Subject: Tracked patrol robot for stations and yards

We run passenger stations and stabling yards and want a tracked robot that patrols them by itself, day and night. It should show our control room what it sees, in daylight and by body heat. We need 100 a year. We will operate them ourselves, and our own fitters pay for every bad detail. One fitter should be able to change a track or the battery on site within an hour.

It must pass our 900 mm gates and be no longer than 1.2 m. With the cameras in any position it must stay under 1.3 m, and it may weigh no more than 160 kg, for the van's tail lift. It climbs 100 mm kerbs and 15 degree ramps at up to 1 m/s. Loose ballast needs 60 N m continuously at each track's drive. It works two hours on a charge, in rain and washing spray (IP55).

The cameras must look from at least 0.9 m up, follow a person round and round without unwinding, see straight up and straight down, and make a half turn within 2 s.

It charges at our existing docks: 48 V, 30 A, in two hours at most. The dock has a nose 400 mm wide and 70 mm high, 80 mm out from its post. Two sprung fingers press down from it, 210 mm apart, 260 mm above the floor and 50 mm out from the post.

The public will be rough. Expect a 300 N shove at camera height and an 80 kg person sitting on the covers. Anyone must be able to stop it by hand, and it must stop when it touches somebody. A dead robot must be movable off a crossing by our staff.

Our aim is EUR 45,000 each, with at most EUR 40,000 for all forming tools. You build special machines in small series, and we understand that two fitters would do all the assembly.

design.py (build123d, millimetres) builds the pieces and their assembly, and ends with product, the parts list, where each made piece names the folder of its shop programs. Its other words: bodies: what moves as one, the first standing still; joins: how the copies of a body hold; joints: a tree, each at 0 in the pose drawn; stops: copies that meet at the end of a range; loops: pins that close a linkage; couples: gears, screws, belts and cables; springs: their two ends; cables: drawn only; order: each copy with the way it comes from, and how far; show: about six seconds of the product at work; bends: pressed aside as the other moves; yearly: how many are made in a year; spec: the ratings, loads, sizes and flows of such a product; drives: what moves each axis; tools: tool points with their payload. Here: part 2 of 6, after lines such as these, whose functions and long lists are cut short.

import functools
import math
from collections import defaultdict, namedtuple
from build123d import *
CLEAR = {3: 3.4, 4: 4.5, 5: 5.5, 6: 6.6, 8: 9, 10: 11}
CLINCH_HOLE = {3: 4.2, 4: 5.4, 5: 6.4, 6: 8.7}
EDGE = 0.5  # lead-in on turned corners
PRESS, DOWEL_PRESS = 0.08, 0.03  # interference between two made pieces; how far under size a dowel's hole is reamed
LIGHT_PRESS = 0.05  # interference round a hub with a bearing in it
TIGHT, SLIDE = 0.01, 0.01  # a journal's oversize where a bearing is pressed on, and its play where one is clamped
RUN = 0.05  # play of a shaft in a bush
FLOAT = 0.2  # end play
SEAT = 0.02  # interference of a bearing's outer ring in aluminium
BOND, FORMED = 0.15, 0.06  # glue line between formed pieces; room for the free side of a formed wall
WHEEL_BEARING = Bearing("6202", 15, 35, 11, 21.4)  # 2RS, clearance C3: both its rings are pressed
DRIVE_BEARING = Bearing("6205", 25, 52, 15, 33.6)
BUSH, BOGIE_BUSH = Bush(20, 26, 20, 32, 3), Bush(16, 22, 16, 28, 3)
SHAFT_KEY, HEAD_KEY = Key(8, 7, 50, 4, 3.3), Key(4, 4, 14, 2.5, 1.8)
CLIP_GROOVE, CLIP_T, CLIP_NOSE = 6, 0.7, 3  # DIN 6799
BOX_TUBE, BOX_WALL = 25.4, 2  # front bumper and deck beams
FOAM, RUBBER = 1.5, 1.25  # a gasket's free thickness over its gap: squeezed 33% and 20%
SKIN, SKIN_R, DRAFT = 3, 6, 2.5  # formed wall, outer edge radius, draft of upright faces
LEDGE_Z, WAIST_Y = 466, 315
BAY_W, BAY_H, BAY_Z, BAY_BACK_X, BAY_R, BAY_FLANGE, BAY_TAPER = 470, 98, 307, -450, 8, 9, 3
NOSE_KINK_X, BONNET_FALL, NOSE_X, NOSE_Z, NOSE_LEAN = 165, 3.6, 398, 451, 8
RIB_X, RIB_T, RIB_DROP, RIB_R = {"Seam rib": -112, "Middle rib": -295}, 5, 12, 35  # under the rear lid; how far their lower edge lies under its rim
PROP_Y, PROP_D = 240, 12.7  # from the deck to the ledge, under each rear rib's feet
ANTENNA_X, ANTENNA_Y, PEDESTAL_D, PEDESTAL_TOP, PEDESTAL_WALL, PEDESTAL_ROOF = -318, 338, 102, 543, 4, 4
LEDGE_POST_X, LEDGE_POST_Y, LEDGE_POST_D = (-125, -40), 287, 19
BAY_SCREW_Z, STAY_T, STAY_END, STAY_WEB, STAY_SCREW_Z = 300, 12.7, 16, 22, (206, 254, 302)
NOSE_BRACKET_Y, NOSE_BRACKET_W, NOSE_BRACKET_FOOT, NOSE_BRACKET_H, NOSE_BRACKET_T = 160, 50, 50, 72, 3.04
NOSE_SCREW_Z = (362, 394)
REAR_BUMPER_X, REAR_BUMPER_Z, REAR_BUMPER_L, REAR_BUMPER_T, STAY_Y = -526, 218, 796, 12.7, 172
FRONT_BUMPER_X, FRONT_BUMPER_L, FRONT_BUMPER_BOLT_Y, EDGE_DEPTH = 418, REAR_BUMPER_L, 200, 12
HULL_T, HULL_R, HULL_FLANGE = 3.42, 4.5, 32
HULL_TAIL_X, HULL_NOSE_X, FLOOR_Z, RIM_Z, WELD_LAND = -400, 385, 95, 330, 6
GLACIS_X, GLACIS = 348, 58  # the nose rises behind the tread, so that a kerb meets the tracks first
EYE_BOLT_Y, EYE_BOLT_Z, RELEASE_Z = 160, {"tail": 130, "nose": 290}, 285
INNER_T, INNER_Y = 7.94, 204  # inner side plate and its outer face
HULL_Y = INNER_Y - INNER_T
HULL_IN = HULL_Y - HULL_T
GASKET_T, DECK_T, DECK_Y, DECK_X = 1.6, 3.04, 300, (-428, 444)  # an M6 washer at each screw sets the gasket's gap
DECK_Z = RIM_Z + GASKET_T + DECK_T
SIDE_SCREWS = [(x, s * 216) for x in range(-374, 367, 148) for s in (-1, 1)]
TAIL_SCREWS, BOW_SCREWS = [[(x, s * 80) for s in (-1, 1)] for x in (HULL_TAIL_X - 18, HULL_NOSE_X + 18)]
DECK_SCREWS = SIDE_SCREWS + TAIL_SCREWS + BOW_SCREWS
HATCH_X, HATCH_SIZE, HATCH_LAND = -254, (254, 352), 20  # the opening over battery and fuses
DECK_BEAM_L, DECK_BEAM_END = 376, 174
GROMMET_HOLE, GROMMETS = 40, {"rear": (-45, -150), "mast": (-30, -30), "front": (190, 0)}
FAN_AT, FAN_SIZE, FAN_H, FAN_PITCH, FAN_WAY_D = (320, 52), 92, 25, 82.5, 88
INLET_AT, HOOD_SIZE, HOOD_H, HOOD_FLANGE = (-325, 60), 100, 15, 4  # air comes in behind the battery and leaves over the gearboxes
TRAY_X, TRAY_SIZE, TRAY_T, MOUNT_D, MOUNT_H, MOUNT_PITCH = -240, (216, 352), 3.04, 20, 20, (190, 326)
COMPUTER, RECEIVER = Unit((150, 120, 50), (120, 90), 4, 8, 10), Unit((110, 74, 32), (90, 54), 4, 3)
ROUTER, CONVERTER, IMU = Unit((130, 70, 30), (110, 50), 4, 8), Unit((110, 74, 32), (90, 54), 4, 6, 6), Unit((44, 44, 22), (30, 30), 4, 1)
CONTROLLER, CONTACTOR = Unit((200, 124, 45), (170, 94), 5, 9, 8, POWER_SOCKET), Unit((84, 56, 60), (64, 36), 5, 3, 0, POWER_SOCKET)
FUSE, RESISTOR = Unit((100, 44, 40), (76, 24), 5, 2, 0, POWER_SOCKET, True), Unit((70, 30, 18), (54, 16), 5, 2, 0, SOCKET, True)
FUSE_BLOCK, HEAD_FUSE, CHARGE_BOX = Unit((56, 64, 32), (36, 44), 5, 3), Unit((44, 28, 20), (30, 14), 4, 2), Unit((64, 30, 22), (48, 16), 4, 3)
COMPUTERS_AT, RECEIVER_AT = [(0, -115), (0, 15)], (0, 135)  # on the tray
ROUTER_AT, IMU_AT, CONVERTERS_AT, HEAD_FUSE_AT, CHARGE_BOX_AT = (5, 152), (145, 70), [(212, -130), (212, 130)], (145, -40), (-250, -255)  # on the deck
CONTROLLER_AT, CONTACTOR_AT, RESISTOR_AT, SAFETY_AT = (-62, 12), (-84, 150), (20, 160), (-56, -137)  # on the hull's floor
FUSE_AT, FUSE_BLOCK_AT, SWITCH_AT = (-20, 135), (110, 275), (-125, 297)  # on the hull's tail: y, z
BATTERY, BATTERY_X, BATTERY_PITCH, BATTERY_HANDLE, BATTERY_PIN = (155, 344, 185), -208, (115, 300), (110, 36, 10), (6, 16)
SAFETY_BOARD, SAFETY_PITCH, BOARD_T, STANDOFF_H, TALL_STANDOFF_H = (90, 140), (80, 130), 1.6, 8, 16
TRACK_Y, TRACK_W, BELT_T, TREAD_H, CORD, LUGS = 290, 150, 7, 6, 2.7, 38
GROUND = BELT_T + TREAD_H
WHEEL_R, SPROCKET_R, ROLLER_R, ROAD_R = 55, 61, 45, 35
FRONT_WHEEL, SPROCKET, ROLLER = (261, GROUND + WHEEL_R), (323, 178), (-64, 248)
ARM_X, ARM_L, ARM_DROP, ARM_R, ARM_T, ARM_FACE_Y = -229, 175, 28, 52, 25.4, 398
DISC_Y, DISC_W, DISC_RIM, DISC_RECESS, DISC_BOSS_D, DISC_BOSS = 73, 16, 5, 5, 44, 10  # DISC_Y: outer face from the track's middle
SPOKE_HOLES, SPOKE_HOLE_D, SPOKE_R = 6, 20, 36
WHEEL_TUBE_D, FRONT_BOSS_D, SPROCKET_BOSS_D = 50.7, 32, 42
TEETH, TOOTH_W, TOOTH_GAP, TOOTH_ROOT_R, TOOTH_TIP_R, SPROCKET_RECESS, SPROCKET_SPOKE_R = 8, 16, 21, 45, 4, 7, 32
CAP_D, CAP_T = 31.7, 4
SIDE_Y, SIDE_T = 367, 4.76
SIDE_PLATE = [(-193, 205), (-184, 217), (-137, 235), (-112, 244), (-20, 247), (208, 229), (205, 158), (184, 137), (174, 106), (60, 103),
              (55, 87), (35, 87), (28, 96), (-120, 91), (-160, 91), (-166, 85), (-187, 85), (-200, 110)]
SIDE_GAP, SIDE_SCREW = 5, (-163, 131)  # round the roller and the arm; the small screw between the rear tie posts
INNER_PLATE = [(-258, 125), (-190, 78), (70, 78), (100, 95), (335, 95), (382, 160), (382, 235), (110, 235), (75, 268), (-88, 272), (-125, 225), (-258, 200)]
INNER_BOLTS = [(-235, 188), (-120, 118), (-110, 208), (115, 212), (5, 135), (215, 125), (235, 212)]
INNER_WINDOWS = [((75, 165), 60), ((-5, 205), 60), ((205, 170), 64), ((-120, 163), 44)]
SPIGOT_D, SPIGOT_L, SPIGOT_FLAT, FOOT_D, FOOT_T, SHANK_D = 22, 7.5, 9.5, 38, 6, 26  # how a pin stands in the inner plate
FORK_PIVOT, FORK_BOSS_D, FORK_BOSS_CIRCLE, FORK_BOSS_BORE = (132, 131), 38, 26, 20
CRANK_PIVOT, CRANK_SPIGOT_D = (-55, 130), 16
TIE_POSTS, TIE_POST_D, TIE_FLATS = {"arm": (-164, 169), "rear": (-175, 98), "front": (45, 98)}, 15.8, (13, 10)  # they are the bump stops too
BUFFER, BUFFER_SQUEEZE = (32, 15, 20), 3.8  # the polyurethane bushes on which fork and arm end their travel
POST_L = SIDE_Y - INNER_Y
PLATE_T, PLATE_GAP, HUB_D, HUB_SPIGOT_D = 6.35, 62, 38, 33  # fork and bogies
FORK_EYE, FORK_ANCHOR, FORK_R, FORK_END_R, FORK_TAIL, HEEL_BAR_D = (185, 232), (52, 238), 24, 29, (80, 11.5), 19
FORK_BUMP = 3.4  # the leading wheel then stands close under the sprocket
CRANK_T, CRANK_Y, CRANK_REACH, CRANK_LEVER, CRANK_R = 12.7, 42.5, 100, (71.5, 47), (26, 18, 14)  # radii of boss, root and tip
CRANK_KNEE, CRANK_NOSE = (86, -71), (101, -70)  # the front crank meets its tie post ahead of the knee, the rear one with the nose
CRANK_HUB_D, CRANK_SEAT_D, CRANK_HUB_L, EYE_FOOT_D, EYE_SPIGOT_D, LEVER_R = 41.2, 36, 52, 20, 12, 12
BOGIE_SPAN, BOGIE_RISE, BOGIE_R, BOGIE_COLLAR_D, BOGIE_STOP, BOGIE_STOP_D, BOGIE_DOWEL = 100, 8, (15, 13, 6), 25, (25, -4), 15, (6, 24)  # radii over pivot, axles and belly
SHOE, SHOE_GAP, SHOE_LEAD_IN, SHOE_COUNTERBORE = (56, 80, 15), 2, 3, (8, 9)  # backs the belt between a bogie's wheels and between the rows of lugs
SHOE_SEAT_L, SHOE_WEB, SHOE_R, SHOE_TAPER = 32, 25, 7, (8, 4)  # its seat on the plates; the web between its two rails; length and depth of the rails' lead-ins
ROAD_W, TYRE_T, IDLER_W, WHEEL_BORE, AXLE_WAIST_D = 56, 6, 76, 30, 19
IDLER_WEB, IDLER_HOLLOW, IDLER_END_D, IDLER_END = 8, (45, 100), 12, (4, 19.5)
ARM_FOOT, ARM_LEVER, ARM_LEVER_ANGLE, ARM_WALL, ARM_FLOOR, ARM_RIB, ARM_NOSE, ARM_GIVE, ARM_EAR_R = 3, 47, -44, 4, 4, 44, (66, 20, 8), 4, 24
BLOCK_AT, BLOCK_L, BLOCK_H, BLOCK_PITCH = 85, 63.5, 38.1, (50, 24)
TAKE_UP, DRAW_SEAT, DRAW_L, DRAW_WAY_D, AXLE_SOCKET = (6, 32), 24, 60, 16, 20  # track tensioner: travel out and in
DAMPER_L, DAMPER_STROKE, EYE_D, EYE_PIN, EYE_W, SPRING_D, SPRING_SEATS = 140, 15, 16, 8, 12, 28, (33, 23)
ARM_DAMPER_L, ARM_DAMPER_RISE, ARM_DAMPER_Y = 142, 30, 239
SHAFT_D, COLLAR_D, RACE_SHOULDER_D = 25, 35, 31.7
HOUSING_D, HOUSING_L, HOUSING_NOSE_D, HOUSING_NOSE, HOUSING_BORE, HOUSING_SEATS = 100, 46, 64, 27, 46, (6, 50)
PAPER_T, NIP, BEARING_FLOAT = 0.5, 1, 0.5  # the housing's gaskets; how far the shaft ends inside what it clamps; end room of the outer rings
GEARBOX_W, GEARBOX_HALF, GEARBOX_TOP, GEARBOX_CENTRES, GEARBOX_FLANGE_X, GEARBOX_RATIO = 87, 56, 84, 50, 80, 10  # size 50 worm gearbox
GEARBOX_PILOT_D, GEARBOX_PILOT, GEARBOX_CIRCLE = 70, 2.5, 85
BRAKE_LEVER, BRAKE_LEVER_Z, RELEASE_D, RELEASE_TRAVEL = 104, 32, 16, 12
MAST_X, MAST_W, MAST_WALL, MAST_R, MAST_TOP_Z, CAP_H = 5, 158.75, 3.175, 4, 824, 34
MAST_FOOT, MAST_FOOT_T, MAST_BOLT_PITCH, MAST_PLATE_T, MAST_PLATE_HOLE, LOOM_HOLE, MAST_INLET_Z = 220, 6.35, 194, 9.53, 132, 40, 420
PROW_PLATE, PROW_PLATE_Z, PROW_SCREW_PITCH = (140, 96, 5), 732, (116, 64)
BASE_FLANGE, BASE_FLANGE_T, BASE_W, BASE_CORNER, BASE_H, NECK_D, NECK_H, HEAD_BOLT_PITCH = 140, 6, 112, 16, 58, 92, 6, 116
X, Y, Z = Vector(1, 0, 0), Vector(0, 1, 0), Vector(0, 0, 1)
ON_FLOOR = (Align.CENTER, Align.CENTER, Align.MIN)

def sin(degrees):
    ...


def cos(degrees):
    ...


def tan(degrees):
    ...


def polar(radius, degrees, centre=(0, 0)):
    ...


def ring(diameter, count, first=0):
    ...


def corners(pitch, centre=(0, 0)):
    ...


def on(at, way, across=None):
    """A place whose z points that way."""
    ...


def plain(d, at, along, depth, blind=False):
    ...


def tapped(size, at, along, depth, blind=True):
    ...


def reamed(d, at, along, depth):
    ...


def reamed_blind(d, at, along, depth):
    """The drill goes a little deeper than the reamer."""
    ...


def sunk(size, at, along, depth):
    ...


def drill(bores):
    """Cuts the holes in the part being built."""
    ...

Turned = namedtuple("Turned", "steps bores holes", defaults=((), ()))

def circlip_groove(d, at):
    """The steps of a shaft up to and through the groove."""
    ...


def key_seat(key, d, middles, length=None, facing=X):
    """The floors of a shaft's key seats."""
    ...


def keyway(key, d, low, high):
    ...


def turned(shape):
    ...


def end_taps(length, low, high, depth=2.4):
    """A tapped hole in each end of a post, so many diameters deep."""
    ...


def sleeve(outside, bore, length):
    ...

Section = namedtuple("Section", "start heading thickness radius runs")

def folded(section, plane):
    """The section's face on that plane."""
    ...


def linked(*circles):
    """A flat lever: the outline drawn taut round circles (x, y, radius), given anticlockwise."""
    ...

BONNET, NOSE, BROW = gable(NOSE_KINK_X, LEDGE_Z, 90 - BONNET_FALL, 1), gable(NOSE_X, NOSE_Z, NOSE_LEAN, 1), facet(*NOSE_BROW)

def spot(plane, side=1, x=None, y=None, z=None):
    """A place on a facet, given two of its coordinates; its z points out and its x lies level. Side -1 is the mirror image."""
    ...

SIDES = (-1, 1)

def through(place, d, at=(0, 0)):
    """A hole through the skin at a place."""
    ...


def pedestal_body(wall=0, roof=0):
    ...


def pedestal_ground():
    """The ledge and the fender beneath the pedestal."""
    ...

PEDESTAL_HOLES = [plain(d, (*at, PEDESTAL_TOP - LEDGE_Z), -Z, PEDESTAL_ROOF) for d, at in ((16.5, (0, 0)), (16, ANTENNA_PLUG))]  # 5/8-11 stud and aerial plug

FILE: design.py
def make_pedestal():
    """Stands on the left fender; its origin is on the axis, at the ledge's height."""
    with BuildPart() as pedestal:
        add(pedestal_body())
        add(pedestal_body(PEDESTAL_WALL, PEDESTAL_ROOF), mode=Mode.SUBTRACT)
        add(pedestal_ground(), mode=Mode.SUBTRACT)
        drill(PEDESTAL_HOLES)
    return pedestal.part


# ================================================================ hull, deck and bumpers
BEND = HULL_R + HULL_T
HULL_H = RIM_Z - FLOOR_Z
TUB_SECTION = Section((-HULL_Y - HULL_FLANGE, RIM_Z - HULL_T), 0, HULL_T, HULL_R,
                      [HULL_FLANGE - HULL_R, -90, HULL_H - 2 * BEND, 90, 2 * (HULL_Y - BEND), 90, HULL_H - 2 * BEND, -90, HULL_FLANGE - HULL_R])
TAIL_SECTION = Section((HULL_TAIL_X - HULL_FLANGE, RIM_Z - HULL_T), 0, HULL_T, HULL_R, [HULL_FLANGE - HULL_R, -90, HULL_H - BEND - HULL_T])
GLACIS_L = (HULL_NOSE_X - GLACIS_X - BEND * (1 - sin(GLACIS))) / cos(GLACIS)
NOSE_SECTION = Section((GLACIS_X, FLOOR_Z + HULL_T), GLACIS, HULL_T, HULL_R,
                       [GLACIS_L, 90 - GLACIS, HULL_H - HULL_T - GLACIS_L * sin(GLACIS) - BEND * cos(GLACIS) - BEND, -90, HULL_FLANGE - HULL_R])
GEARBOX_SCREWS = [(SPROCKET[0] + x, SPROCKET[1] + z) for x, z in ring(GEARBOX_CIRCLE, 4, 45)]
BATTERY_SCREWS = corners(BATTERY_PITCH, (BATTERY_X, 0))
BATTERY_PINS = [(0, s * BATTERY_PITCH[1] / 2) for s in SIDES]
SWITCH_HOLE = 24


def unit_screws(unit, centre, count=2, turned=False):
    return corners(unit.pitch[::-1] if turned else unit.pitch, centre)[:count]


TAIL_UNITS = {"Fuse holder": (FUSE, FUSE_AT), "Fuse block": (FUSE_BLOCK, FUSE_BLOCK_AT)}
TAIL_UNIT_SCREWS = [p for unit, at in TAIL_UNITS.values() for p in unit_screws(unit, at)]
FLOOR_UNIT_SCREWS = unit_screws(CONTROLLER, CONTROLLER_AT, 4, True) + unit_screws(CONTACTOR, CONTACTOR_AT) + unit_screws(RESISTOR, RESISTOR_AT)
SAFETY_STANDOFFS = corners(SAFETY_PITCH[::-1], SAFETY_AT)
STAY_SCREWS = [(s * STAY_Y, z) for s in SIDES for z in STAY_SCREW_Z]


TUB_SEATS = [reamed(BATTERY_PIN[0] - DOWEL_PRESS, (BATTERY_X, y, FLOOR_Z), Z, HULL_T) for _, y in BATTERY_PINS]


def hull_tub_blank():
    with BuildPart() as tub:
        extrude(folded(TUB_SECTION, Plane.YZ.offset(HULL_TAIL_X - WELD_LAND)), amount=HULL_NOSE_X - HULL_TAIL_X + 2 * WELD_LAND, dir=X)
        with BuildSketch(Plane.XZ):  # the sides slope up from the floor at the nose
            x, z, front = GLACIS_X + WELD_LAND, FLOOR_Z + BEND + 2, HULL_NOSE_X + WELD_LAND
            Polygon((x, FLOOR_Z), (front, FLOOR_Z), (front, z + (front - x - 4) * tan(GLACIS)), (x + 4, z), (x, z), align=None)
        extrude(amount=HULL_Y, both=True, mode=Mode.SUBTRACT)
        walls = [(INNER_BOLTS, CLEAR[6]), (GEARBOX_SCREWS, CLEAR[8]), (FOOTED.values(), CLEAR[10]), ([SPROCKET], HOUSING_NOSE_D + 1)]
        drill([plain(d, (x, -HULL_Y, z), Y, 2 * HULL_Y) for places, d in walls for x, z in places])
        drill([plain(CLINCH_HOLE[5], (x, y, RIM_Z), -Z, HULL_T) for x, y in SIDE_SCREWS])
        floor = [(BATTERY_SCREWS, CLEAR[6]), (FLOOR_UNIT_SCREWS, CLEAR[5]), (SAFETY_STANDOFFS, CLINCH_HOLE[3])]
        drill([plain(d, (*p, FLOOR_Z), Z, HULL_T) for places, d in floor for p in places])
    return tub.part


def make_hull_tub():
    return bored(hull_tub_blank(), TUB_SEATS)


def flange_ears(x, way):
    """Widens an end's flange past the tub's ends, so that the gasket lies on metal round the corners."""
    with BuildSketch(Plane.XY.offset(RIM_Z), mode=Mode.PRIVATE) as ears:
        with Locations((x + way * (WELD_LAND + HULL_FLANGE) / 2, 0)):
            Rectangle(HULL_FLANGE - WELD_LAND, 2 * (HULL_Y + HULL_FLANGE))
        fillet(ears.vertices().group_by(Axis.X)[0 if way < 0 else -1], 20)
    extrude(ears.sketch, amount=-HULL_T)


def eye_bolts(end):
    return [(s * EYE_BOLT_Y, EYE_BOLT_Z[end]) for s in SIDES]


def make_hull_nose():
    holes = [(p, CLEAR[8]) for p in eye_bolts("nose")] + [((0, RELEASE_Z), RELEASE_D + 0.4)]
    with BuildPart() as nose:
        extrude(folded(NOSE_SECTION, Plane.XZ), amount=HULL_IN, both=True)
        flange_ears(HULL_NOSE_X, 1)
        with Locations(*[on((GLACIS_X, s * HULL_IN, FLOOR_Z + HULL_T), (cos(GLACIS), 0, sin(GLACIS)), Y) for s in SIDES]):  # the lower corners clear the tub's bends
            Box(2 * HULL_R, 4 * HULL_T, 3 * HULL_R, mode=Mode.SUBTRACT)
        drill([plain(CLINCH_HOLE[5], (*p, RIM_Z), -Z, HULL_T) for p in BOW_SCREWS] + [plain(d, (HULL_NOSE_X, y, z), -X, HULL_T) for (y, z), d in holes])
    return nose.part


def make_hull_tail():
    holes = [(p, CLEAR[5]) for p in TAIL_UNIT_SCREWS] + [(p, CLEAR[6]) for p in STAY_SCREWS] + [(p, CLEAR[8]) for p in eye_bolts("tail")] + [(SWITCH_AT, SWITCH_HOLE + 0.4)]
    with BuildPart() as tail:
        extrude(folded(TAIL_SECTION, Plane.XZ), amount=HULL_IN, both=True)
        flange_ears(HULL_TAIL_X, -1)
        with Locations(*[(HULL_TAIL_X, s * HULL_IN, FLOOR_Z + HULL_T) for s in SIDES]):  # the lower corners clear the tub's bends
            Box(4 * HULL_T, 2 * HULL_R, 2 * HULL_R, mode=Mode.SUBTRACT)
        drill([plain(CLINCH_HOLE[5], (*p, RIM_Z), -Z, HULL_T) for p in TAIL_SCREWS] + [plain(d, (HULL_TAIL_X, y, z), X, HULL_T) for (y, z), d in holes])
    return tail.part


SPACER_HOLE = 12.4  # round an M6 washer


def make_deck_gasket():
    """Closed-cell EPDM sponge, as are the hatch's and the head covers' gaskets."""
    length = HULL_NOSE_X - HULL_TAIL_X
    with BuildPart() as gasket:
        with BuildSketch():
            with Locations(((HULL_NOSE_X + HULL_TAIL_X) / 2, 0)):
                RectangleRounded(length + 2 * HULL_FLANGE - 8, 2 * (HULL_Y + HULL_FLANGE) - 2, 30)
                RectangleRounded(length + 8, 2 * HULL_Y + 8, 6, mode=Mode.SUBTRACT)
            with Locations(*DECK_SCREWS):
                Circle(SPACER_HOLE / 2, mode=Mode.SUBTRACT)
        extrude(amount=FOAM * GASKET_T)
    return gasket.part


HATCH_Z = DECK_Z + GASKET_T + DECK_T
HATCH_ROWS = [(size + HATCH_LAND) / 2 for size in HATCH_SIZE]
HATCH_SCREWS = [(HATCH_X + k * HATCH_ROWS[0], s * share * HATCH_ROWS[1]) for k, share in ((-1, 1), (0, 1), (1, 1), (-1, 1 / 3), (1, 1 / 3)) for s in SIDES]


def hatch_outline(land=0):
    with BuildSketch() as outline:
        with Locations((HATCH_X, 0)):
            RectangleRounded(HATCH_SIZE[0] + 2 * land, HATCH_SIZE[1] + 2 * land, 8)
    return outline.sketch


def make_hatch_gasket():
    with BuildPart() as gasket:
        with BuildSketch():
            add(hatch_outline(HATCH_LAND))
            add(hatch_outline(), mode=Mode.SUBTRACT)
            with Locations(*HATCH_SCREWS):
                Circle(SPACER_HOLE / 2, mode=Mode.SUBTRACT)
        extrude(amount=FOAM * GASKET_T)
    return gasket.part


def make_hatch():
    with BuildPart() as hatch:
        with BuildSketch():
            add(hatch_outline(HATCH_LAND))
            for places, d in ((HATCH_SCREWS, CLEAR[5]), (TRAY_MOUNTS, CLEAR[6]), (INLETS, FAN_WAY_D), (INLET_SCREWS, CLEAR[4])):
                with Locations(*places):
                    Circle(d / 2, mode=Mode.SUBTRACT)
        extrude(amount=DECK_T)
    return hatch.part


BEAM_END_BOLTS = corners((MAST_BOLT_PITCH, 2 * DECK_BEAM_END), (MAST_X, 0))
MAST_BOLTS = corners((MAST_BOLT_PITCH, MAST_BOLT_PITCH), (MAST_X, 0))
TRAY_MOUNTS = corners(MOUNT_PITCH, (TRAY_X, 0))
LEDGE_POSTS = [(x, s * LEDGE_POST_Y) for x in LEDGE_POST_X for s in SIDES]
PROPS = [(x, s * PROP_Y) for x in RIB_X.values() for s in SIDES]
FANS, INLETS = [[(x, s * y) for s in SIDES] for x, y in (FAN_AT, INLET_AT)]
FAN_SCREWS, INLET_SCREWS = [[p for at in places for p in corners((FAN_PITCH, FAN_PITCH), at)] for places in (FANS, INLETS)]
DECK_UNITS = {"Router": (ROUTER, ROUTER_AT), "Inertial unit": (IMU, IMU_AT), "Converter 24 V": (CONVERTER, CONVERTERS_AT[0]), "Converter 12 V": (CONVERTER, CONVERTERS_AT[1]),
              "Head fuse": (HEAD_FUSE, HEAD_FUSE_AT), "Charge box": (CHARGE_BOX, CHARGE_BOX_AT)}
DECK_UNIT_SCREWS = [p for unit, at in DECK_UNITS.values() for p in unit_screws(unit, at)]
TRAY_UNIT_SCREWS = [p for at in COMPUTERS_AT for p in unit_screws(COMPUTER, at)] + unit_screws(RECEIVER, RECEIVER_AT)
BRACKET_X = spot(NOSE.offset(-SKIN), y=0, z=DECK_Z).position.X  # where the shell's inside meets the deck
BRACKET_BOLTS = [(BRACKET_X - NOSE_BRACKET_FOOT + 12, s * NOSE_BRACKET_Y + k * 14) for s in SIDES for k in SIDES]
FRONT_BUMPER_BOLTS = [(FRONT_BUMPER_X + BOX_TUBE / 2, s * FRONT_BUMPER_BOLT_Y) for s in SIDES]


def make_deck():
    (back, front), shoulder = DECK_X, FRONT_BUMPER_BOLT_Y + 40
    half = [(back, DECK_Y), (front - 80, DECK_Y), (front, shoulder)]
    holes = [(DECK_SCREWS + BRACKET_BOLTS, CLEAR[5]), (MAST_BOLTS + BEAM_END_BOLTS, CLEAR[8]), (LEDGE_POSTS + PROPS + FRONT_BUMPER_BOLTS, CLEAR[6]), (HATCH_SCREWS, CLINCH_HOLE[5]),
             (DECK_UNIT_SCREWS + FAN_SCREWS, CLEAR[4]), (GROMMETS.values(), GROMMET_HOLE), (FANS, FAN_WAY_D)]
    with BuildPart() as deck:
        with BuildSketch() as plan:
            Polygon(*[(x, -y) for x, y in half], *half[::-1], align=None)
            fillet(plan.vertices(), 10)
            add(hatch_outline(), mode=Mode.SUBTRACT)
            for places, d in holes:
                with Locations(*places):
                    Circle(d / 2, mode=Mode.SUBTRACT)
        extrude(amount=DECK_T)
    return deck.part


def make_tray():
    with BuildPart() as tray:
        with BuildSketch():
            RectangleRounded(*TRAY_SIZE, 10)
            for places, d in ((corners(MOUNT_PITCH), CLEAR[6]), (TRAY_UNIT_SCREWS, CLEAR[4]), (COMPUTERS_AT, 60)):
                with Locations(*places):
                    Circle(d / 2, mode=Mode.SUBTRACT)
        extrude(amount=TRAY_T)
    return tray.part


Beam = namedtuple("Beam", "length height wall bolts d head")  # box tube along y; the screws' heads pass through its upper wall
DECK_BEAM = Beam(DECK_BEAM_L, BOX_TUBE, BOX_WALL, (MAST_BOLT_PITCH / 2, DECK_BEAM_END), CLEAR[8], 14)
FRONT_BEAM = Beam(FRONT_BUMPER_L, BOX_TUBE, BOX_WALL, (FRONT_BUMPER_BOLT_Y,), CLEAR[6], 11)
REAR_BUMPER_HOLES = [sunk(6, (0, s * STAY_Y, REAR_BUMPER_T), -Z, REAR_BUMPER_T) for s in SIDES]


def beam_holes(beam):
    return [plain(d, (0, s * y, beam.height / 2), -Z, depth) for s in SIDES for y in beam.bolts for d, depth in ((beam.d, beam.height), (beam.head, beam.wall))]


def make_beam(beam):
    with BuildPart() as tube:
        with BuildSketch(Plane.XZ):
            RectangleRounded(BOX_TUBE, beam.height, beam.wall)
            Rectangle(BOX_TUBE - 2 * beam.wall, beam.height - 2 * beam.wall, mode=Mode.SUBTRACT)
        extrude(amount=beam.length / 2, both=True)
        drill(beam_holes(beam))
    return tube.part


def make_deck_beam():
    return make_beam(DECK_BEAM)


def make_front_bumper():
    return make_beam(FRONT_BEAM)


def make_rear_bumper():
    """A solid bar, so that its ends spring back from all the push of the tracks."""
    with BuildPart() as bar:
        Box(BOX_TUBE, REAR_BUMPER_L, REAR_BUMPER_T, align=ON_FLOOR)
        drill(REAR_BUMPER_HOLES)
    return bar.part


def post(d, length, low, high):
    return Turned([(d, length)], (), end_taps(length, low, high))


LEDGE_POST, LEDGE_PROP = [post(d, LEDGE_Z - SKIN - DECK_Z, 6, top) for d, top in ((LEDGE_POST_D, 10), (PROP_D, 0))]
BRACKET_HEEL = 2 * NOSE_BRACKET_T * tan((90 + NOSE_LEAN) / 2)
BRACKET_SECTION = Section((BRACKET_X - NOSE_BRACKET_FOOT, DECK_Z), 0, NOSE_BRACKET_T, NOSE_BRACKET_T, [NOSE_BRACKET_FOOT - BRACKET_HEEL, 90 + NOSE_LEAN, NOSE_BRACKET_H - BRACKET_HEEL])


def make_ledge_post():
    return turned(LEDGE_POST)


def make_ledge_prop():
    return turned(LEDGE_PROP)


STAY_BAY_X = BAY_BACK_X + SKIN + 1.5 * FORMED
STAY_HOLES = [tapped(6, (HULL_TAIL_X, z, STAY_T / 2), -X, 14) for z in STAY_SCREW_Z]
STAY_HOLES += [tapped(6, (x, z, STAY_T / 2), X, 14) for x, z in ((STAY_BAY_X, BAY_SCREW_Z), (REAR_BUMPER_X, REAR_BUMPER_Z))]


def stay_blank():
    """Seen from the side: its upper arm carries the bay, its lower one the rear bumper."""
    half, web, neck = STAY_END / 2, HULL_TAIL_X - STAY_WEB, REAR_BUMPER_X + STAY_END
    with BuildPart() as stay:
        with BuildSketch() as outline:
            Polygon((HULL_TAIL_X, STAY_SCREW_Z[0] - 12), (HULL_TAIL_X, STAY_SCREW_Z[-1] + 12), (STAY_BAY_X, BAY_SCREW_Z + half), (STAY_BAY_X, BAY_SCREW_Z - half),
                    (web, BAY_SCREW_Z - STAY_END), (web, REAR_BUMPER_Z + 3 * half), (neck, REAR_BUMPER_Z + half), (REAR_BUMPER_X, REAR_BUMPER_Z + half),
                    (REAR_BUMPER_X, REAR_BUMPER_Z - half), (neck, REAR_BUMPER_Z - half), align=None)
            fillet([v for v in outline.vertices() if abs(v.X - web) < 0.01], 10)
        extrude(amount=STAY_T)
    return stay.part


def make_bumper_stay():
    with BuildPart() as stay:
        add(stay_blank())
        drill(STAY_HOLES)
    return stay.part


def make_nose_bracket():
    with BuildPart() as bracket:
        extrude(folded(BRACKET_SECTION, Plane.XZ), amount=NOSE_BRACKET_W / 2, both=True)
        drill([plain(CLEAR[5], (x, y - NOSE_BRACKET_Y, DECK_Z), Z, NOSE_BRACKET_T) for x, y in BRACKET_BOLTS[2:]])
        drill([through(spot(NOSE, y=0, z=z) * Location((0, 0, -SKIN)), CLINCH_HOLE[5]) for z in NOSE_SCREW_Z])
    return bracket.part


# ================================================================ running gear
# Each track carries the hull on a sprung leading fork and on two bell cranks, which share one spring and rock on a bogie each.
# The trailing arm keeps the track taut.
PIVOT = (ARM_X, GROUND + WHEEL_R + ARM_L * sin(ARM_DROP))
IDLER = polar(ARM_L, 180 + ARM_DROP, PIVOT)
ARM_EYE = polar(ARM_LEVER, ARM_LEVER_ANGLE, PIVOT)
ARM_ANCHOR = polar(ARM_DAMPER_L, ARM_DAMPER_RISE, ARM_EYE)
INNER_ARM_Y = INNER_Y + ARM_FOOT + FLOAT + BUSH.flange
ARM_IN_Y, ARM_OUT_Y = INNER_ARM_Y + CRANK_T, ARM_FACE_Y - ARM_T  # between the two arms
ARM_SPAN = ARM_OUT_Y - ARM_IN_Y
PLATES_W = PLATE_GAP + 2 * PLATE_T
PLATES_HALF, CRANKS_HALF = [half + BUSH.flange + FLOAT for half in (PLATES_W / 2, CRANK_Y + CRANK_T)]  # from the track's middle, over the bushes
FOOTED = {"Stub axle": ROLLER, "Arm pin": PIVOT, "Crank pin": CRANK_PIVOT, "Fork pin": FORK_PIVOT, "Fork anchor": FORK_ANCHOR, "Arm anchor": ARM_ANCHOR}

INNER_PLATE_HOLES = [tapped(size, (*p, INNER_T), -Z, INNER_T, blind=False) for size, places in ((6, INNER_BOLTS), (8, TIE_POSTS.values())) for p in places]


def offset_from(origin, point):
    return point[0] - origin[0], point[1] - origin[1]


def angle_of(point):
    return math.degrees(math.atan2(point[1], point[0]))


def touching(post, root_r, tip_r, reach, post_r=TIE_POST_D / 2):
    """The angle at which a tapered lever, turning anticlockwise about the origin, meets a tie post."""
    return angle_of(post) - math.degrees(math.acos((root_r - tip_r) / reach) - math.acos((root_r + post_r) / math.hypot(*post)))


def butting(post, tip_r, reach):
    """The same for a lever's round end."""
    far = math.hypot(*post)
    return angle_of(post) - math.degrees(math.acos((far ** 2 + reach ** 2 - (tip_r + TIE_POST_D / 2) ** 2) / (2 * far * reach)))


def cut_circles(holes):
    for place, d in holes:
        with Locations(place):
            Circle(d / 2, mode=Mode.SUBTRACT)


def inner_plate_blank():
    with BuildPart() as plate:
        with BuildSketch() as outline:
            Polygon(*INNER_PLATE, align=None)
            fillet(outline.vertices(), 15)
            cut_circles([*INNER_WINDOWS, (SPROCKET, HOUSING_NOSE_D + 0.4), *[(p, CLEAR[8]) for p in GEARBOX_SCREWS]])
            with BuildSketch(mode=Mode.PRIVATE) as seat:  # the flat keeps a pin from turning with its screw
                Circle(SPIGOT_D / 2 + 0.1)
                split(bisect_by=Plane.YZ.offset(SPIGOT_FLAT + 0.1), keep=Keep.BOTTOM)
            with Locations(*FOOTED.values()):
                add(seat.sketch, mode=Mode.SUBTRACT)
        extrude(amount=INNER_T)
    return plate.part


def make_inner_plate():
    with BuildPart() as plate:
        add(inner_plate_blank())
        drill(INNER_PLATE_HOLES)
    return plate.part


FORK_BOSS_SCREWS = ring(FORK_BOSS_CIRCLE, 4)
SIDE_PLATE_HOLES = [tapped(3, (*SIDE_SCREW, SIDE_T), -Z, SIDE_T, blind=False)]


def side_plate_blank():
    screws = [(FORK_PIVOT[0] + x, FORK_PIVOT[1] + z) for x, z in FORK_BOSS_SCREWS]
    with BuildPart() as plate:
        with BuildSketch() as outline:
            Polygon(*SIDE_PLATE[::-1], align=None)
            fillet(outline.vertices(), 4)
            cut_circles([(ROLLER, 2 * (ROLLER_R + SIDE_GAP)), (PIVOT, 2 * (ARM_R + SIDE_GAP / 2))])
            add(linked((*PIVOT, ARM_EAR_R), (*polar(ARM_R + ARM_EAR_R, 0, PIVOT), ARM_EAR_R + 10)))  # the ear that holds the arm's pin
            cut_circles([(PIVOT, BUSH.bore + 0.1), (CRANK_PIVOT, CRANK_SPIGOT_D + 0.2), *[(p, CLEAR[5]) for p in screws], *[(p, CLEAR[6]) for p in TIE_POSTS.values()]])
        extrude(amount=SIDE_T)
    return plate.part


def make_side_plate():
    return bored(side_plate_blank(), SIDE_PLATE_HOLES)


# ---------------------------------------------------------------- pins and posts
RACE_Y = DISC_Y - DISC_RECESS  # from the track's middle to a roller bearing's outer face
PIN_D, RACE_D, ROOT_Y = BUSH.bore - RUN, WHEEL_BEARING.race - 0.8, INNER_Y - SPIGOT_L
EYE_SIDE, EYE_BOSS_D, EYE_HALF = (PLATE_GAP - EYE_W) / 2 - FLOAT, 14.2, EYE_W / 2 + FLOAT


def footed(steps, end_tap=0, foot=FOOT_T):
    """A pin whose spigot sits in the inner plate, and whose foot is drawn onto it from inside the hull. Its steps end at a y of the robot."""
    steps = [(SPIGOT_D, SPIGOT_L), (FOOT_D, SPIGOT_L + foot), *[(d, y - ROOT_Y) for d, y in steps]]
    return Turned(steps, (), end_taps(steps[-1][1], 10, end_tap, 2.1))


def spigot_flat():
    with BuildSketch() as flat:
        with Locations((SPIGOT_FLAT, 0)):
            Rectangle(SPIGOT_D / 2, SPIGOT_D, align=(Align.MIN, Align.CENTER))
    return flat.sketch


def make_footed(shape):
    with BuildPart() as pin:
        add(turned(shape))
        extrude(spigot_flat(), amount=SPIGOT_L, mode=Mode.SUBTRACT)
    return pin.part


def eye_seat(start):
    """The steps that take a damper's eye and its clip."""
    seat = start + 2 * EYE_HALF
    return [(EYE_PIN - RUN, seat), (CLIP_GROOVE, seat + CLIP_T + 0.1), (EYE_PIN - RUN, seat + CLIP_NOSE)]


def anchor(y):
    return footed([(SPIGOT_D, y - EYE_HALF), *eye_seat(y - EYE_HALF)])


def lever_pin(reach):
    """Pressed into a lever up to its foot, and kept by a washer on its flush end; the eye's middle lies so far from the lever's face."""
    start = CRANK_T + reach - EYE_HALF
    return Turned([(EYE_SPIGOT_D + PRESS / 2, CRANK_T), (EYE_FOOT_D, start), *eye_seat(start)], (), end_taps(0, 6, 0, 2.75))


ARM_CLIP_Y = INNER_ARM_Y + CRANK_HUB_L + BUSH.flange + FLOAT
STUB_AXLE = footed([(RACE_D, TRACK_Y - RACE_Y), (WHEEL_BEARING.bore - SLIDE, TRACK_Y + RACE_Y - FLOAT)], 10, TRACK_Y - RACE_Y - 3 - INNER_Y)
ARM_PIN = footed([*circlip_groove(PIN_D, ARM_CLIP_Y), (PIN_D, ARM_OUT_Y + BUSH.length - 1)], foot=ARM_FOOT)
CRANK_PIN = footed([(SHANK_D, TRACK_Y - CRANKS_HALF), *circlip_groove(PIN_D, TRACK_Y + CRANKS_HALF), (PIN_D, SIDE_Y), (CRANK_SPIGOT_D, SIDE_Y + SIDE_T - EDGE)], 10)
FORK_PIN = footed([(SHANK_D, TRACK_Y - PLATES_HALF), (PIN_D, TRACK_Y + PLATES_HALF + FORK_BOSS_BORE - 1)])
FORK_ANCHOR_SHAPE, ARM_ANCHOR_SHAPE = anchor(TRACK_Y), anchor(ARM_DAMPER_Y)
CRANK_EYE_PIN, ARM_EYE_PIN = lever_pin(CRANK_Y), lever_pin(ARM_DAMPER_Y - ARM_IN_Y)
FORK_BOSS_L = SIDE_Y - TRACK_Y - PLATES_HALF
FORK_BOSS = Turned([(FORK_BOSS_D, FORK_BOSS_L)], (), [*reamed_blind(BUSH.bore, (0, 0, 0), Z, FORK_BOSS_BORE), *[tapped(5, (*p, FORK_BOSS_L), -Z, 10) for p in FORK_BOSS_SCREWS]])
TIE_POST = post(TIE_POST_D, POST_L, 8, 6)
EYE_PIN_SHAPE = Turned([(EYE_BOSS_D, EYE_SIDE), (EYE_PIN - RUN, PLATE_GAP)], (), end_taps(PLATE_GAP, 5, 5))
EYE_SLEEVE = sleeve(EYE_BOSS_D, EYE_PIN + 0.2, EYE_SIDE)
END_CAP = sleeve(CAP_D, 10.5, CAP_T)


def tie_flats():
    with BuildSketch(Plane.XY.offset(POST_L)) as flats:
        with GridLocations(TIE_FLATS[0] + TIE_POST_D, 0, 2, 1):
            Rectangle(TIE_POST_D, 2 * TIE_POST_D)
    return flats.sketch


def make_tie_post():
    with BuildPart() as tie:
        add(turned(TIE_POST))
        extrude(tie_flats(), amount=-TIE_FLATS[1], mode=Mode.SUBTRACT)
    return tie.part


def make_stub_axle():
    return make_footed(STUB_AXLE)


def make_arm_pin():
    return make_footed(ARM_PIN)


def make_crank_pin():
    return make_footed(CRANK_PIN)


def make_fork_pin():
    return make_footed(FORK_PIN)


def make_fork_anchor():
    return make_footed(FORK_ANCHOR_SHAPE)


def make_arm_anchor():
    return make_footed(ARM_ANCHOR_SHAPE)


def make_fork_boss():
    return turned(FORK_BOSS)


def make_crank_eye_pin():
    return turned(CRANK_EYE_PIN)


def make_arm_eye_pin():
    return turned(ARM_EYE_PIN)


def make_eye_pin():
    return turned(EYE_PIN_SHAPE)


def make_eye_sleeve():
    return turned(EYE_SLEEVE)


def make_end_cap():
    return turned(END_CAP)


# ---------------------------------------------------------------- wheels
def wheel_axle(length, first, width):
    """Both bearings are pressed on, up to the waist between them."""
    bore, seat = WHEEL_BEARING.bore + TIGHT, WHEEL_BEARING.width
    return [(bore, first + seat), (AXLE_WAIST_D, first + width - seat), (bore, length)]


def wheel_seats(width, tight=SEAT):
    seat, w = WHEEL_BEARING.outside - tight, WHEEL_BEARING.width
    return [(seat, w), (WHEEL_BORE, width - w), (seat, width)]


def plate_hub(d, spigot, bores):
    """Pressed into the fork's two plates."""
    return Turned([(spigot, PLATE_T), (d, PLATES_W - PLATE_T), (spigot, PLATES_W)], bores)


WHEEL_SPACER = sleeve(RACE_D, WHEEL_BEARING.bore + 0.5, 2 * (RACE_Y - WHEEL_BEARING.width))
WHEEL_TUBE = sleeve(WHEEL_TUBE_D, DISC_BOSS_D - PRESS, 2 * (DISC_Y - DISC_W))
ROLLER_DISC = Turned([(2 * ROLLER_R, DISC_W), (DISC_BOSS_D, DISC_W + DISC_BOSS)],
                     [(2 * (ROLLER_R - DISC_RIM), DISC_RECESS), (WHEEL_BEARING.outside - SEAT, DISC_RECESS + WHEEL_BEARING.width), (WHEEL_BORE, DISC_W + DISC_BOSS)])
FRONT_DISC_L, FRONT_AXLE_L = DISC_Y - PLATES_W / 2, 2 * (RACE_Y - NIP)
FRONT_DISC = Turned([(2 * WHEEL_R, DISC_W), (FRONT_BOSS_D, FRONT_DISC_L - 2), (RACE_D, FRONT_DISC_L)], [(2 * (WHEEL_R - DISC_RIM), DISC_RECESS), (WHEEL_BEARING.bore + RUN, FRONT_DISC_L)],
                    [plain(SPOKE_HOLE_D, (*p, DISC_RECESS), Z, DISC_W - DISC_RECESS) for p in ring(2 * SPOKE_R, SPOKE_HOLES, 10)])
FRONT_AXLE = Turned(wheel_axle(FRONT_AXLE_L, (FRONT_AXLE_L - PLATES_W) / 2, PLATES_W), (), end_taps(FRONT_AXLE_L, 8, 8))
FRONT_HUB = plate_hub(WHEEL_TUBE_D, DISC_BOSS_D - PRESS + LIGHT_PRESS, wheel_seats(PLATES_W, SEAT / 2))  # the plates close its seats further
FORK_HUB = plate_hub(HUB_D, HUB_SPIGOT_D, [(BUSH.outside, PLATES_W)])
ROAD_AXLE = Turned(wheel_axle(PLATE_GAP, (PLATE_GAP - ROAD_W) / 2, ROAD_W), (), end_taps(PLATE_GAP, 8, 8))
ROAD_WHEEL, TYRE = Turned([(2 * (ROAD_R - TYRE_T), ROAD_W)], wheel_seats(ROAD_W)), sleeve(2 * ROAD_R, 2 * (ROAD_R - TYRE_T), ROAD_W)
IDLER_SHAPE = Turned([(2 * WHEEL_R, IDLER_W)], wheel_seats(IDLER_W))
# The idler's axle slides in both arms; a draw bolt through each end pulls it back into the track.
IDLER_AXLE_Y, DRAW_Y = INNER_ARM_Y - IDLER_END[0], (INNER_ARM_Y + CRANK_T / 2, ARM_OUT_Y + ARM_T / 2)
IDLER_AXLE = Turned([(IDLER_END_D, ARM_IN_Y + FLOAT - IDLER_AXLE_Y), *wheel_axle(ARM_OUT_Y - FLOAT - IDLER_AXLE_Y, TRACK_Y - IDLER_W / 2 - IDLER_AXLE_Y, IDLER_W),
                     (IDLER_END_D, ARM_OUT_Y + IDLER_END[1] - IDLER_AXLE_Y)], (),
                    [tapped(6, (-IDLER_END_D / 2, 0, y - IDLER_AXLE_Y), X, IDLER_END_D, blind=False) for y in DRAW_Y])


def idler_hollow():
    with BuildSketch() as hollow:
        Circle(IDLER_HOLLOW[1] / 2)
        Circle(IDLER_HOLLOW[0] / 2, mode=Mode.SUBTRACT)
    return hollow.sketch


def make_idler():
    with BuildPart() as idler:
        add(turned(IDLER_SHAPE))
        for face in (Plane.XY, Plane.XY.offset((IDLER_W + IDLER_WEB) / 2)):
            extrude(face * idler_hollow(), amount=(IDLER_W - IDLER_WEB) / 2, dir=Z, mode=Mode.SUBTRACT)
    return idler.part


def make_idler_axle():
    return turned(IDLER_AXLE)


def make_wheel_spacer():
    return turned(WHEEL_SPACER)


def make_wheel_tube():
    return turned(WHEEL_TUBE)


def make_roller_disc():
    return turned(ROLLER_DISC)


def make_front_disc():
    return turned(FRONT_DISC)


def make_front_axle():
    return turned(FRONT_AXLE)


def make_front_hub():
    return turned(FRONT_HUB)


def make_road_axle():
    return turned(ROAD_AXLE)


def make_road_wheel():
    return turned(ROAD_WHEEL)


def make_tyre():
    return turned(TYRE)


SPROCKET_W = DISC_W + TOOTH_W
SPROCKET_BLANK = Turned([(2 * SPROCKET_R, SPROCKET_W), (SPROCKET_BOSS_D, DISC_Y)], [(2 * (SPROCKET_R - DISC_RIM), SPROCKET_RECESS), (SHAFT_D, DISC_Y)],
                        [plain(SPOKE_HOLE_D, (*p, SPROCKET_RECESS), Z, SPROCKET_W - SPROCKET_RECESS) for p in ring(2 * SPROCKET_SPOKE_R, SPOKE_HOLES, 30)])


def sprocket_teeth():
    """Each gap is the room that a lug sweeps as it rolls in; the tips are rounded."""
    with BuildSketch() as teeth:
        Circle(SPROCKET_R - TOOTH_TIP_R)
        with PolarLocations(TOOTH_ROOT_R + TOOTH_GAP, TEETH, 180 / TEETH):
            SlotCenterToCenter(TOOTH_GAP, TOOTH_GAP + 2 * TOOTH_TIP_R, mode=Mode.SUBTRACT)
        offset(amount=TOOTH_TIP_R)
    return teeth.sketch


def tooth_gaps():
    with BuildSketch() as gaps:
        Circle(SPROCKET_R + TOOTH_GAP)
        add(sprocket_teeth(), mode=Mode.SUBTRACT)
    return gaps.sketch


def make_sprocket():
    with BuildPart() as sprocket:
        add(turned(SPROCKET_BLANK))
        extrude(Plane.XY.offset(DISC_W) * tooth_gaps(), amount=TOOTH_W, dir=Z, mode=Mode.SUBTRACT)
        keyway(SHAFT_KEY, SHAFT_D, 0, DISC_Y)
    return sprocket.part


# ---------------------------------------------------------------- fork, cranks and bogies
def flat_lever(outlines, holes, thickness):
    with BuildPart() as lever:
        with BuildSketch():
            for circles in outlines:
                add(linked(*circles))
            cut_circles(holes)
        extrude(amount=thickness)
    return lever.part


def bored(blank, seats):
    with BuildPart() as piece:
        add(blank)
        drill(seats)
    return piece.part


def pierced(seats):
    """The laser leaves stock in the seats that are bored."""
    return [((b.at.X, b.at.Y), b.d - 2) for b in seats if not b.ream]


FORK_WHEEL, FORK_TIP = offset_from(FORK_PIVOT, FRONT_WHEEL), offset_from(FORK_PIVOT, FORK_EYE)
# The buffer on the heel bar takes up the whole bump travel, and carries some 3 kN at its end; only past that do the plates meet the post.
FORK_HEEL = polar(FORK_TAIL[0], butting(offset_from(FORK_PIVOT, TIE_POSTS["front"]), BUFFER[0] / 2 - BUFFER_SQUEEZE, FORK_TAIL[0]) - FORK_BUMP)
HEEL_BAR = Turned([(HEEL_BAR_D, PLATE_GAP - BUFFER[2] - 1), (TIE_POST_D, PLATE_GAP)], (), end_taps(PLATE_GAP, 6, 6))
FORK_SEATS = [plain(d - PRESS, (*at, PLATE_T), -Z, PLATE_T) for at, d in (((0, 0), HUB_SPIGOT_D), (FORK_WHEEL, DISC_BOSS_D))]


def fork_plate_blank():
    ends = (*FORK_WHEEL, FORK_END_R), (*FORK_TIP, 9), (*FORK_HEEL, FORK_TAIL[1])
    return flat_lever([[(0, 0, FORK_R), end] for end in ends], [*pierced(FORK_SEATS), (FORK_TIP, CLEAR[5]), (FORK_HEEL, CLEAR[6])], PLATE_T)


def make_fork_plate():
    return bored(fork_plate_blank(), FORK_SEATS)


def make_fork_hub():
    return turned(FORK_HUB)


def make_heel_bar():
    return turned(HEEL_BAR)


# The front crank is drawn; the rear one is the same piece, turned round.
# Its tip lies 15 over the track's lugs, and the bogie's shoe lets the belt rise by 2 only.
CRANK_TIP = (CRANK_REACH, GROUND + ROAD_R + BOGIE_RISE - CRANK_PIVOT[1])
CRANK_TOE = (CRANK_TIP[0] + BOGIE_STOP[0], CRANK_TIP[1] + BOGIE_STOP[1])
CRANK_HUB = Turned([(CRANK_SEAT_D, CRANK_T), (CRANK_HUB_D, CRANK_HUB_L)], [(BUSH.outside, CRANK_HUB_L)])
HUB_SEAT = plain(CRANK_SEAT_D - PRESS, (0, 0, CRANK_T), -Z, CRANK_T)
CRANK_SEATS = [HUB_SEAT, *[reamed(d, (*at, CRANK_T), -Z, CRANK_T) for at, d in ((CRANK_TIP, BOGIE_BUSH.bore), (CRANK_LEVER, EYE_SPIGOT_D), (CRANK_TOE, BOGIE_DOWEL[0] - DOWEL_PRESS))]]


def crank_blank():
    boss, root, tip = CRANK_R
    foot = [(*CRANK_KNEE, tip), (*CRANK_TIP, tip), (*CRANK_TOE, 8), (*CRANK_NOSE, tip)]
    return flat_lever([[(0, 0, root), foot[0]], [(0, 0, boss), (*CRANK_LEVER, LEVER_R)], foot], pierced(CRANK_SEATS), CRANK_T)


def make_crank():
    return bored(crank_blank(), CRANK_SEATS)


def make_crank_hub():
    return turned(CRANK_HUB)


BOGIE_AXLES, BELLY_Z = [(s * BOGIE_SPAN / 2, -BOGIE_RISE) for s in SIDES], SHOE_GAP + SHOE[2] - ROAD_R - BOGIE_RISE
BOGIE_SEATS = [plain(BOGIE_BUSH.outside, (0, 0, PLATE_T), -Z, PLATE_T)]
BOGIE_HOLES = [tapped(4, (0, BELLY_Z, PLATE_T / 2), Y, 7.5)]
BOGIE_ROCK = math.degrees(2 * math.asin((BOGIE_STOP_D - BOGIE_DOWEL[0]) / 4 / math.hypot(*BOGIE_STOP)))
BOGIE_PIN_L = CRANK_T + CRANK_Y + PLATES_HALF
BOGIE_PIN = Turned([(BOGIE_BUSH.bore + PRESS / 2, CRANK_T), (BOGIE_COLLAR_D, BOGIE_PIN_L - 2 * PLATES_HALF), (BOGIE_BUSH.bore - RUN, BOGIE_PIN_L)], (), end_taps(BOGIE_PIN_L, 8, 8, 2.6))


def bogie_plate_blank():
    """The crank's dowel stands in one of the large holes, and ends the rocking."""
    (top, end, belly), (back, front), (x, z) = BOGIE_R, BOGIE_AXLES, BOGIE_STOP
    holes = [*pierced(BOGIE_SEATS), *[(p, CLEAR[8]) for p in BOGIE_AXLES], *[((s * x, z), BOGIE_STOP_D) for s in SIDES]]
    return flat_lever([[(0, 0, top), (*back, end), *[(s * SHOE_SEAT_L / 2, BELLY_Z + belly, belly) for s in SIDES], (*front, end)]], holes, PLATE_T)


def make_bogie_plate():
    return bored(bogie_plate_blank(), BOGIE_SEATS + BOGIE_HOLES)


SHOE_SCREWS = [(0, s * (PLATES_W - PLATE_T) / 2) for s in SIDES]
SHOE_SEATS, SHOE_HOLES = [[plain(d, (*p, 0), Z, depth) for p in SHOE_SCREWS] for d, depth in (SHOE_COUNTERBORE, (CLEAR[4], SHOE[2]))]


def shoe_plan(width=SHOE[1]):
    """Notched at each end for a road wheel."""
    with BuildSketch() as plan:
        Rectangle(SHOE[0], width)
        with GridLocations(SHOE_WEB + SHOE[0], 0, 2, 1):
            RectangleRounded(SHOE[0], PLATE_GAP, SHOE_R, mode=Mode.SUBTRACT)
    return plan.sketch


def shoe_flanks():
    """They guide the belt in a turn: each spans the gap between two lugs, and its tapered ends lead the next one in."""
    x, y, (run, depth) = SHOE[0] / 2, SHOE[1] / 2, SHOE_TAPER
    side = [(x, y - depth), (x - run, y), (run - x, y), (-x, y - depth)]
    with BuildSketch() as flanks:
        Polygon(*side, *[(-u, -v) for u, v in side], align=None)
    return flanks.sketch


def make_bogie_shoe():
    """z = 0 is its sole, on which the belt slides over a sill or a stone."""
    with BuildPart() as shoe:
        extrude(shoe_plan(), amount=SHOE[2])
        chamfer([e for e in shoe.edges().group_by(Axis.Z)[0] if abs(e.center().Y) < SHOE[1] / 2 - EDGE], SHOE_LEAD_IN)
        extrude(shoe_flanks(), amount=SHOE[2], mode=Mode.INTERSECT)
        drill(SHOE_SEATS + SHOE_HOLES)
    return shoe.part


def make_bogie_pin():
    return turned(BOGIE_PIN)


# ---------------------------------------------------------------- trailing arm: it lies along x from the pivot, with the idler at x = -ARM_L
BLOCK_SCREWS = corners(BLOCK_PITCH, (-BLOCK_AT, 0))
LEVER_TIP = polar(ARM_LEVER, ARM_LEVER_ANGLE - ARM_DROP)
NOSE_TIP = polar(ARM_NOSE[0], touching(offset_from(PIVOT, TIE_POSTS["arm"]), *ARM_NOSE[1:], ARM_NOSE[0], BUFFER[0] / 2 - BUFFER_SQUEEZE) - ARM_GIVE - ARM_DROP)
DRAW_X = -ARM_L - DRAW_SEAT
INNER_ARM_SEATS = [HUB_SEAT, reamed(EYE_SPIGOT_D, (*LEVER_TIP, CRANK_T), -Z, CRANK_T)]
INNER_ARM_HOLES = [plain(CLEAR[6], (DRAW_X, 0, CRANK_T / 2), X, DRAW_SEAT), *[plain(CLEAR[6], (*p, 0), Z, CRANK_T) for p in BLOCK_SCREWS]]


def axle_slot():
    with BuildSketch() as slot:
        with Locations((-ARM_L + (TAKE_UP[1] - TAKE_UP[0]) / 2, 0)):
            SlotCenterToCenter(sum(TAKE_UP), IDLER_END_D + FLOAT)
    return slot.sketch


def inner_arm_blank():
    """When the drive pulls harder than the spring, the nose comes up under the buffer on a tie post, and the idler stands fast."""
    outlines = [[(DRAW_X + 10, 0, 16), (0, 0, CRANK_R[0])], [(0, 0, ARM_NOSE[1]), (*LEVER_TIP, LEVER_R)], [(0, 0, ARM_NOSE[1]), (*NOSE_TIP, ARM_NOSE[2])]]
    with BuildPart() as arm:
        add(flat_lever(outlines, pierced(INNER_ARM_SEATS), CRANK_T))
        extrude(axle_slot(), amount=CRANK_T, mode=Mode.SUBTRACT)
        split(bisect_by=Plane.YZ.offset(DRAW_X))
    return arm.part


def make_inner_arm():
    return bored(inner_arm_blank(), INNER_ARM_SEATS + INNER_ARM_HOLES)


def arm_outline():
    with BuildSketch() as outline:
        with Locations((-ARM_L / 2, 0)):
            SlotCenterToCenter(ARM_L, 2 * ARM_R)
    return outline.sketch


def arm_pockets():
    """The arm's hollows, with their depths from its inner face."""
    with BuildSketch() as light:
        width = ARM_R - ARM_WALL - ARM_RIB / 2
        with Locations(*[(-ARM_L / 2, s * (ARM_RIB + width) / 2) for s in SIDES]):
            SlotCenterToCenter(ARM_L, width)
    return [(light.sketch, ARM_T - ARM_FLOOR), (axle_slot(), AXLE_SOCKET)]


ARM_SEATS = [plain(BUSH.flange_d + 1, (0, 0, 0), Z, BUSH.flange), plain(BUSH.outside, (0, 0, 0), Z, BUSH.length + EDGE)]
ARM_HOLES = [plain(CLEAR[6], (*p, 0), Z, ARM_T) for p in BLOCK_SCREWS]
ARM_TIP_HOLES = [plain(d, (-ARM_L - ARM_R, 0, ARM_T / 2), X, depth) for d, depth in ((DRAW_WAY_D, ARM_R - DRAW_SEAT), (CLEAR[6], ARM_R))]  # for the draw bolt and its socket


def make_trailing_arm():
    with BuildPart() as arm:
        extrude(arm_outline(), amount=ARM_T)
        chamfer(arm.edges().group_by(Axis.Z)[-1], 1)
        for pocket, depth in arm_pockets():
            extrude(pocket, amount=depth, dir=Z, mode=Mode.SUBTRACT)
        drill(ARM_SEATS + ARM_HOLES + ARM_TIP_HOLES)
    return arm.part


BLOCK_HOLES = [tapped(6, (*p, z), way, 14) for p in corners(BLOCK_PITCH) for z, way in ((0, Z), (ARM_SPAN, -Z))]


def block_notch():
    """Room for the idler when the track is eased."""
    floor = BLOCK_AT - ARM_L + WHEEL_R + TAKE_UP[1] + 1
    with BuildSketch(Plane.XZ) as notch:
        with Locations((floor, TRACK_Y - ARM_IN_Y)):
            RectangleRounded(BLOCK_L, IDLER_W + 18, 8, align=(Align.MAX, Align.CENTER))
    return notch.sketch


def make_cross_block():
    with BuildPart() as block:
        Box(BLOCK_L, BLOCK_H, ARM_SPAN, align=ON_FLOOR)
        extrude(block_notch(), amount=BLOCK_H, both=True, mode=Mode.SUBTRACT)
        drill(BLOCK_HOLES)
    return block.part


# ================================================================ track drive
# The shaft is pressed into both bearings and clamped to the gearbox's hub, whose own bearings locate it; the outer rings have end room.
HOUSING_Y = HULL_IN - PAPER_T - HOUSING_L  # its inner face
GEARBOX_Y = HOUSING_Y - PAPER_T - GEARBOX_W / 2
SHAFT_Y = GEARBOX_Y - GEARBOX_W / 2 - GEARBOX_PILOT + NIP  # the shaft's inner end
HUB_Y = TRACK_Y - DISC_Y + SPROCKET_RECESS, TRACK_Y + DISC_Y - SPROCKET_RECESS
JOURNAL_AT, COLLAR_AT = [z + HOUSING_Y - SHAFT_Y for z in (HOUSING_SEATS[0], HOUSING_SEATS[1] + DRIVE_BEARING.width)]
SHAFT_L = HUB_Y[1] - NIP - SHAFT_Y
DRIVE_SHAFT = Turned([(SHAFT_D - SLIDE, JOURNAL_AT - 1), (SHAFT_D + TIGHT, COLLAR_AT), (RACE_SHOULDER_D, COLLAR_AT + 1), (COLLAR_D, HUB_Y[0] - SHAFT_Y), (SHAFT_D - SLIDE, SHAFT_L)],
                     (), end_taps(SHAFT_L, 10, 10))
SPROCKET_KEYS = [(y + TRACK_Y) / 2 - SHAFT_Y for y in HUB_Y]
BEARING_SPACER = sleeve(RACE_SHOULDER_D, SHAFT_D + 0.4, HOUSING_SEATS[1] - HOUSING_SEATS[0] - DRIVE_BEARING.width)
GEARBOX_SPACER = sleeve(RACE_SHOULDER_D, SHAFT_D + 0.4, HOUSING_SEATS[0] - GEARBOX_PILOT + PAPER_T)
HOUSING_BOLTS = ring(GEARBOX_CIRCLE, 4, 45)
HOUSING = Turned([(HOUSING_D, HOUSING_L), (HOUSING_NOSE_D, HOUSING_L + HOUSING_NOSE)],
                 [(GEARBOX_PILOT_D + 0.1, GEARBOX_PILOT + 0.5), (DRIVE_BEARING.outside - SEAT / 2, HOUSING_SEATS[0] + DRIVE_BEARING.width + BEARING_FLOAT),
                  (HOUSING_BORE, HOUSING_SEATS[1] - BEARING_FLOAT), (DRIVE_BEARING.outside - SEAT / 2, HOUSING_L + HOUSING_NOSE)],
                 [plain(CLEAR[8], (*p, 0), Z, HOUSING_L) for p in HOUSING_BOLTS])


def key_seats():
    """The gearbox's key slides in from the shaft's end."""
    return key_seat(SHAFT_KEY, SHAFT_D, SPROCKET_KEYS) + key_seat(SHAFT_KEY, SHAFT_D, [SHAFT_KEY.length / 2 - 2], SHAFT_KEY.length + 12)


def make_drive_shaft():
    with BuildPart() as shaft:
        add(turned(DRIVE_SHAFT))
        extrude(key_seats(), amount=SHAFT_KEY.seat + 1, dir=X, mode=Mode.SUBTRACT)
    return shaft.part


def make_bearing_housing():
    return turned(HOUSING)


def make_housing_gasket():
    """Oil-proof gasket paper, on both faces of the housing and round its four bolts."""
    with BuildPart() as gasket:
        with BuildSketch():
            Circle(HOUSING_D / 2)
            cut_circles([((0, 0), GEARBOX_PILOT_D + 0.2), *[(p, CLEAR[8] - 0.6) for p in HOUSING_BOLTS]])
        extrude(amount=PAPER_T)
    return gasket.part


def make_bearing_spacer():
    return turned(BEARING_SPACER)


def make_gearbox_spacer():
    return turned(GEARBOX_SPACER)


# ================================================================ mast and lidar bracket
MAST_FOOT_Z = DECK_Z + MAST_FOOT_T
MAST_L, MAST_HALF = MAST_TOP_Z - MAST_FOOT_Z, MAST_W / 2
HEAD_BOLTS = corners((HEAD_BOLT_PITCH, HEAD_BOLT_PITCH))
PROW_SCREWS = corners(PROW_SCREW_PITCH, (0, PROW_PLATE_Z))
PROW_WAY_Z, PROW_WAY_D, RISER_AT, RISER_D = 738, 24, 12, 18  # the cables' way from the mast to the shelf
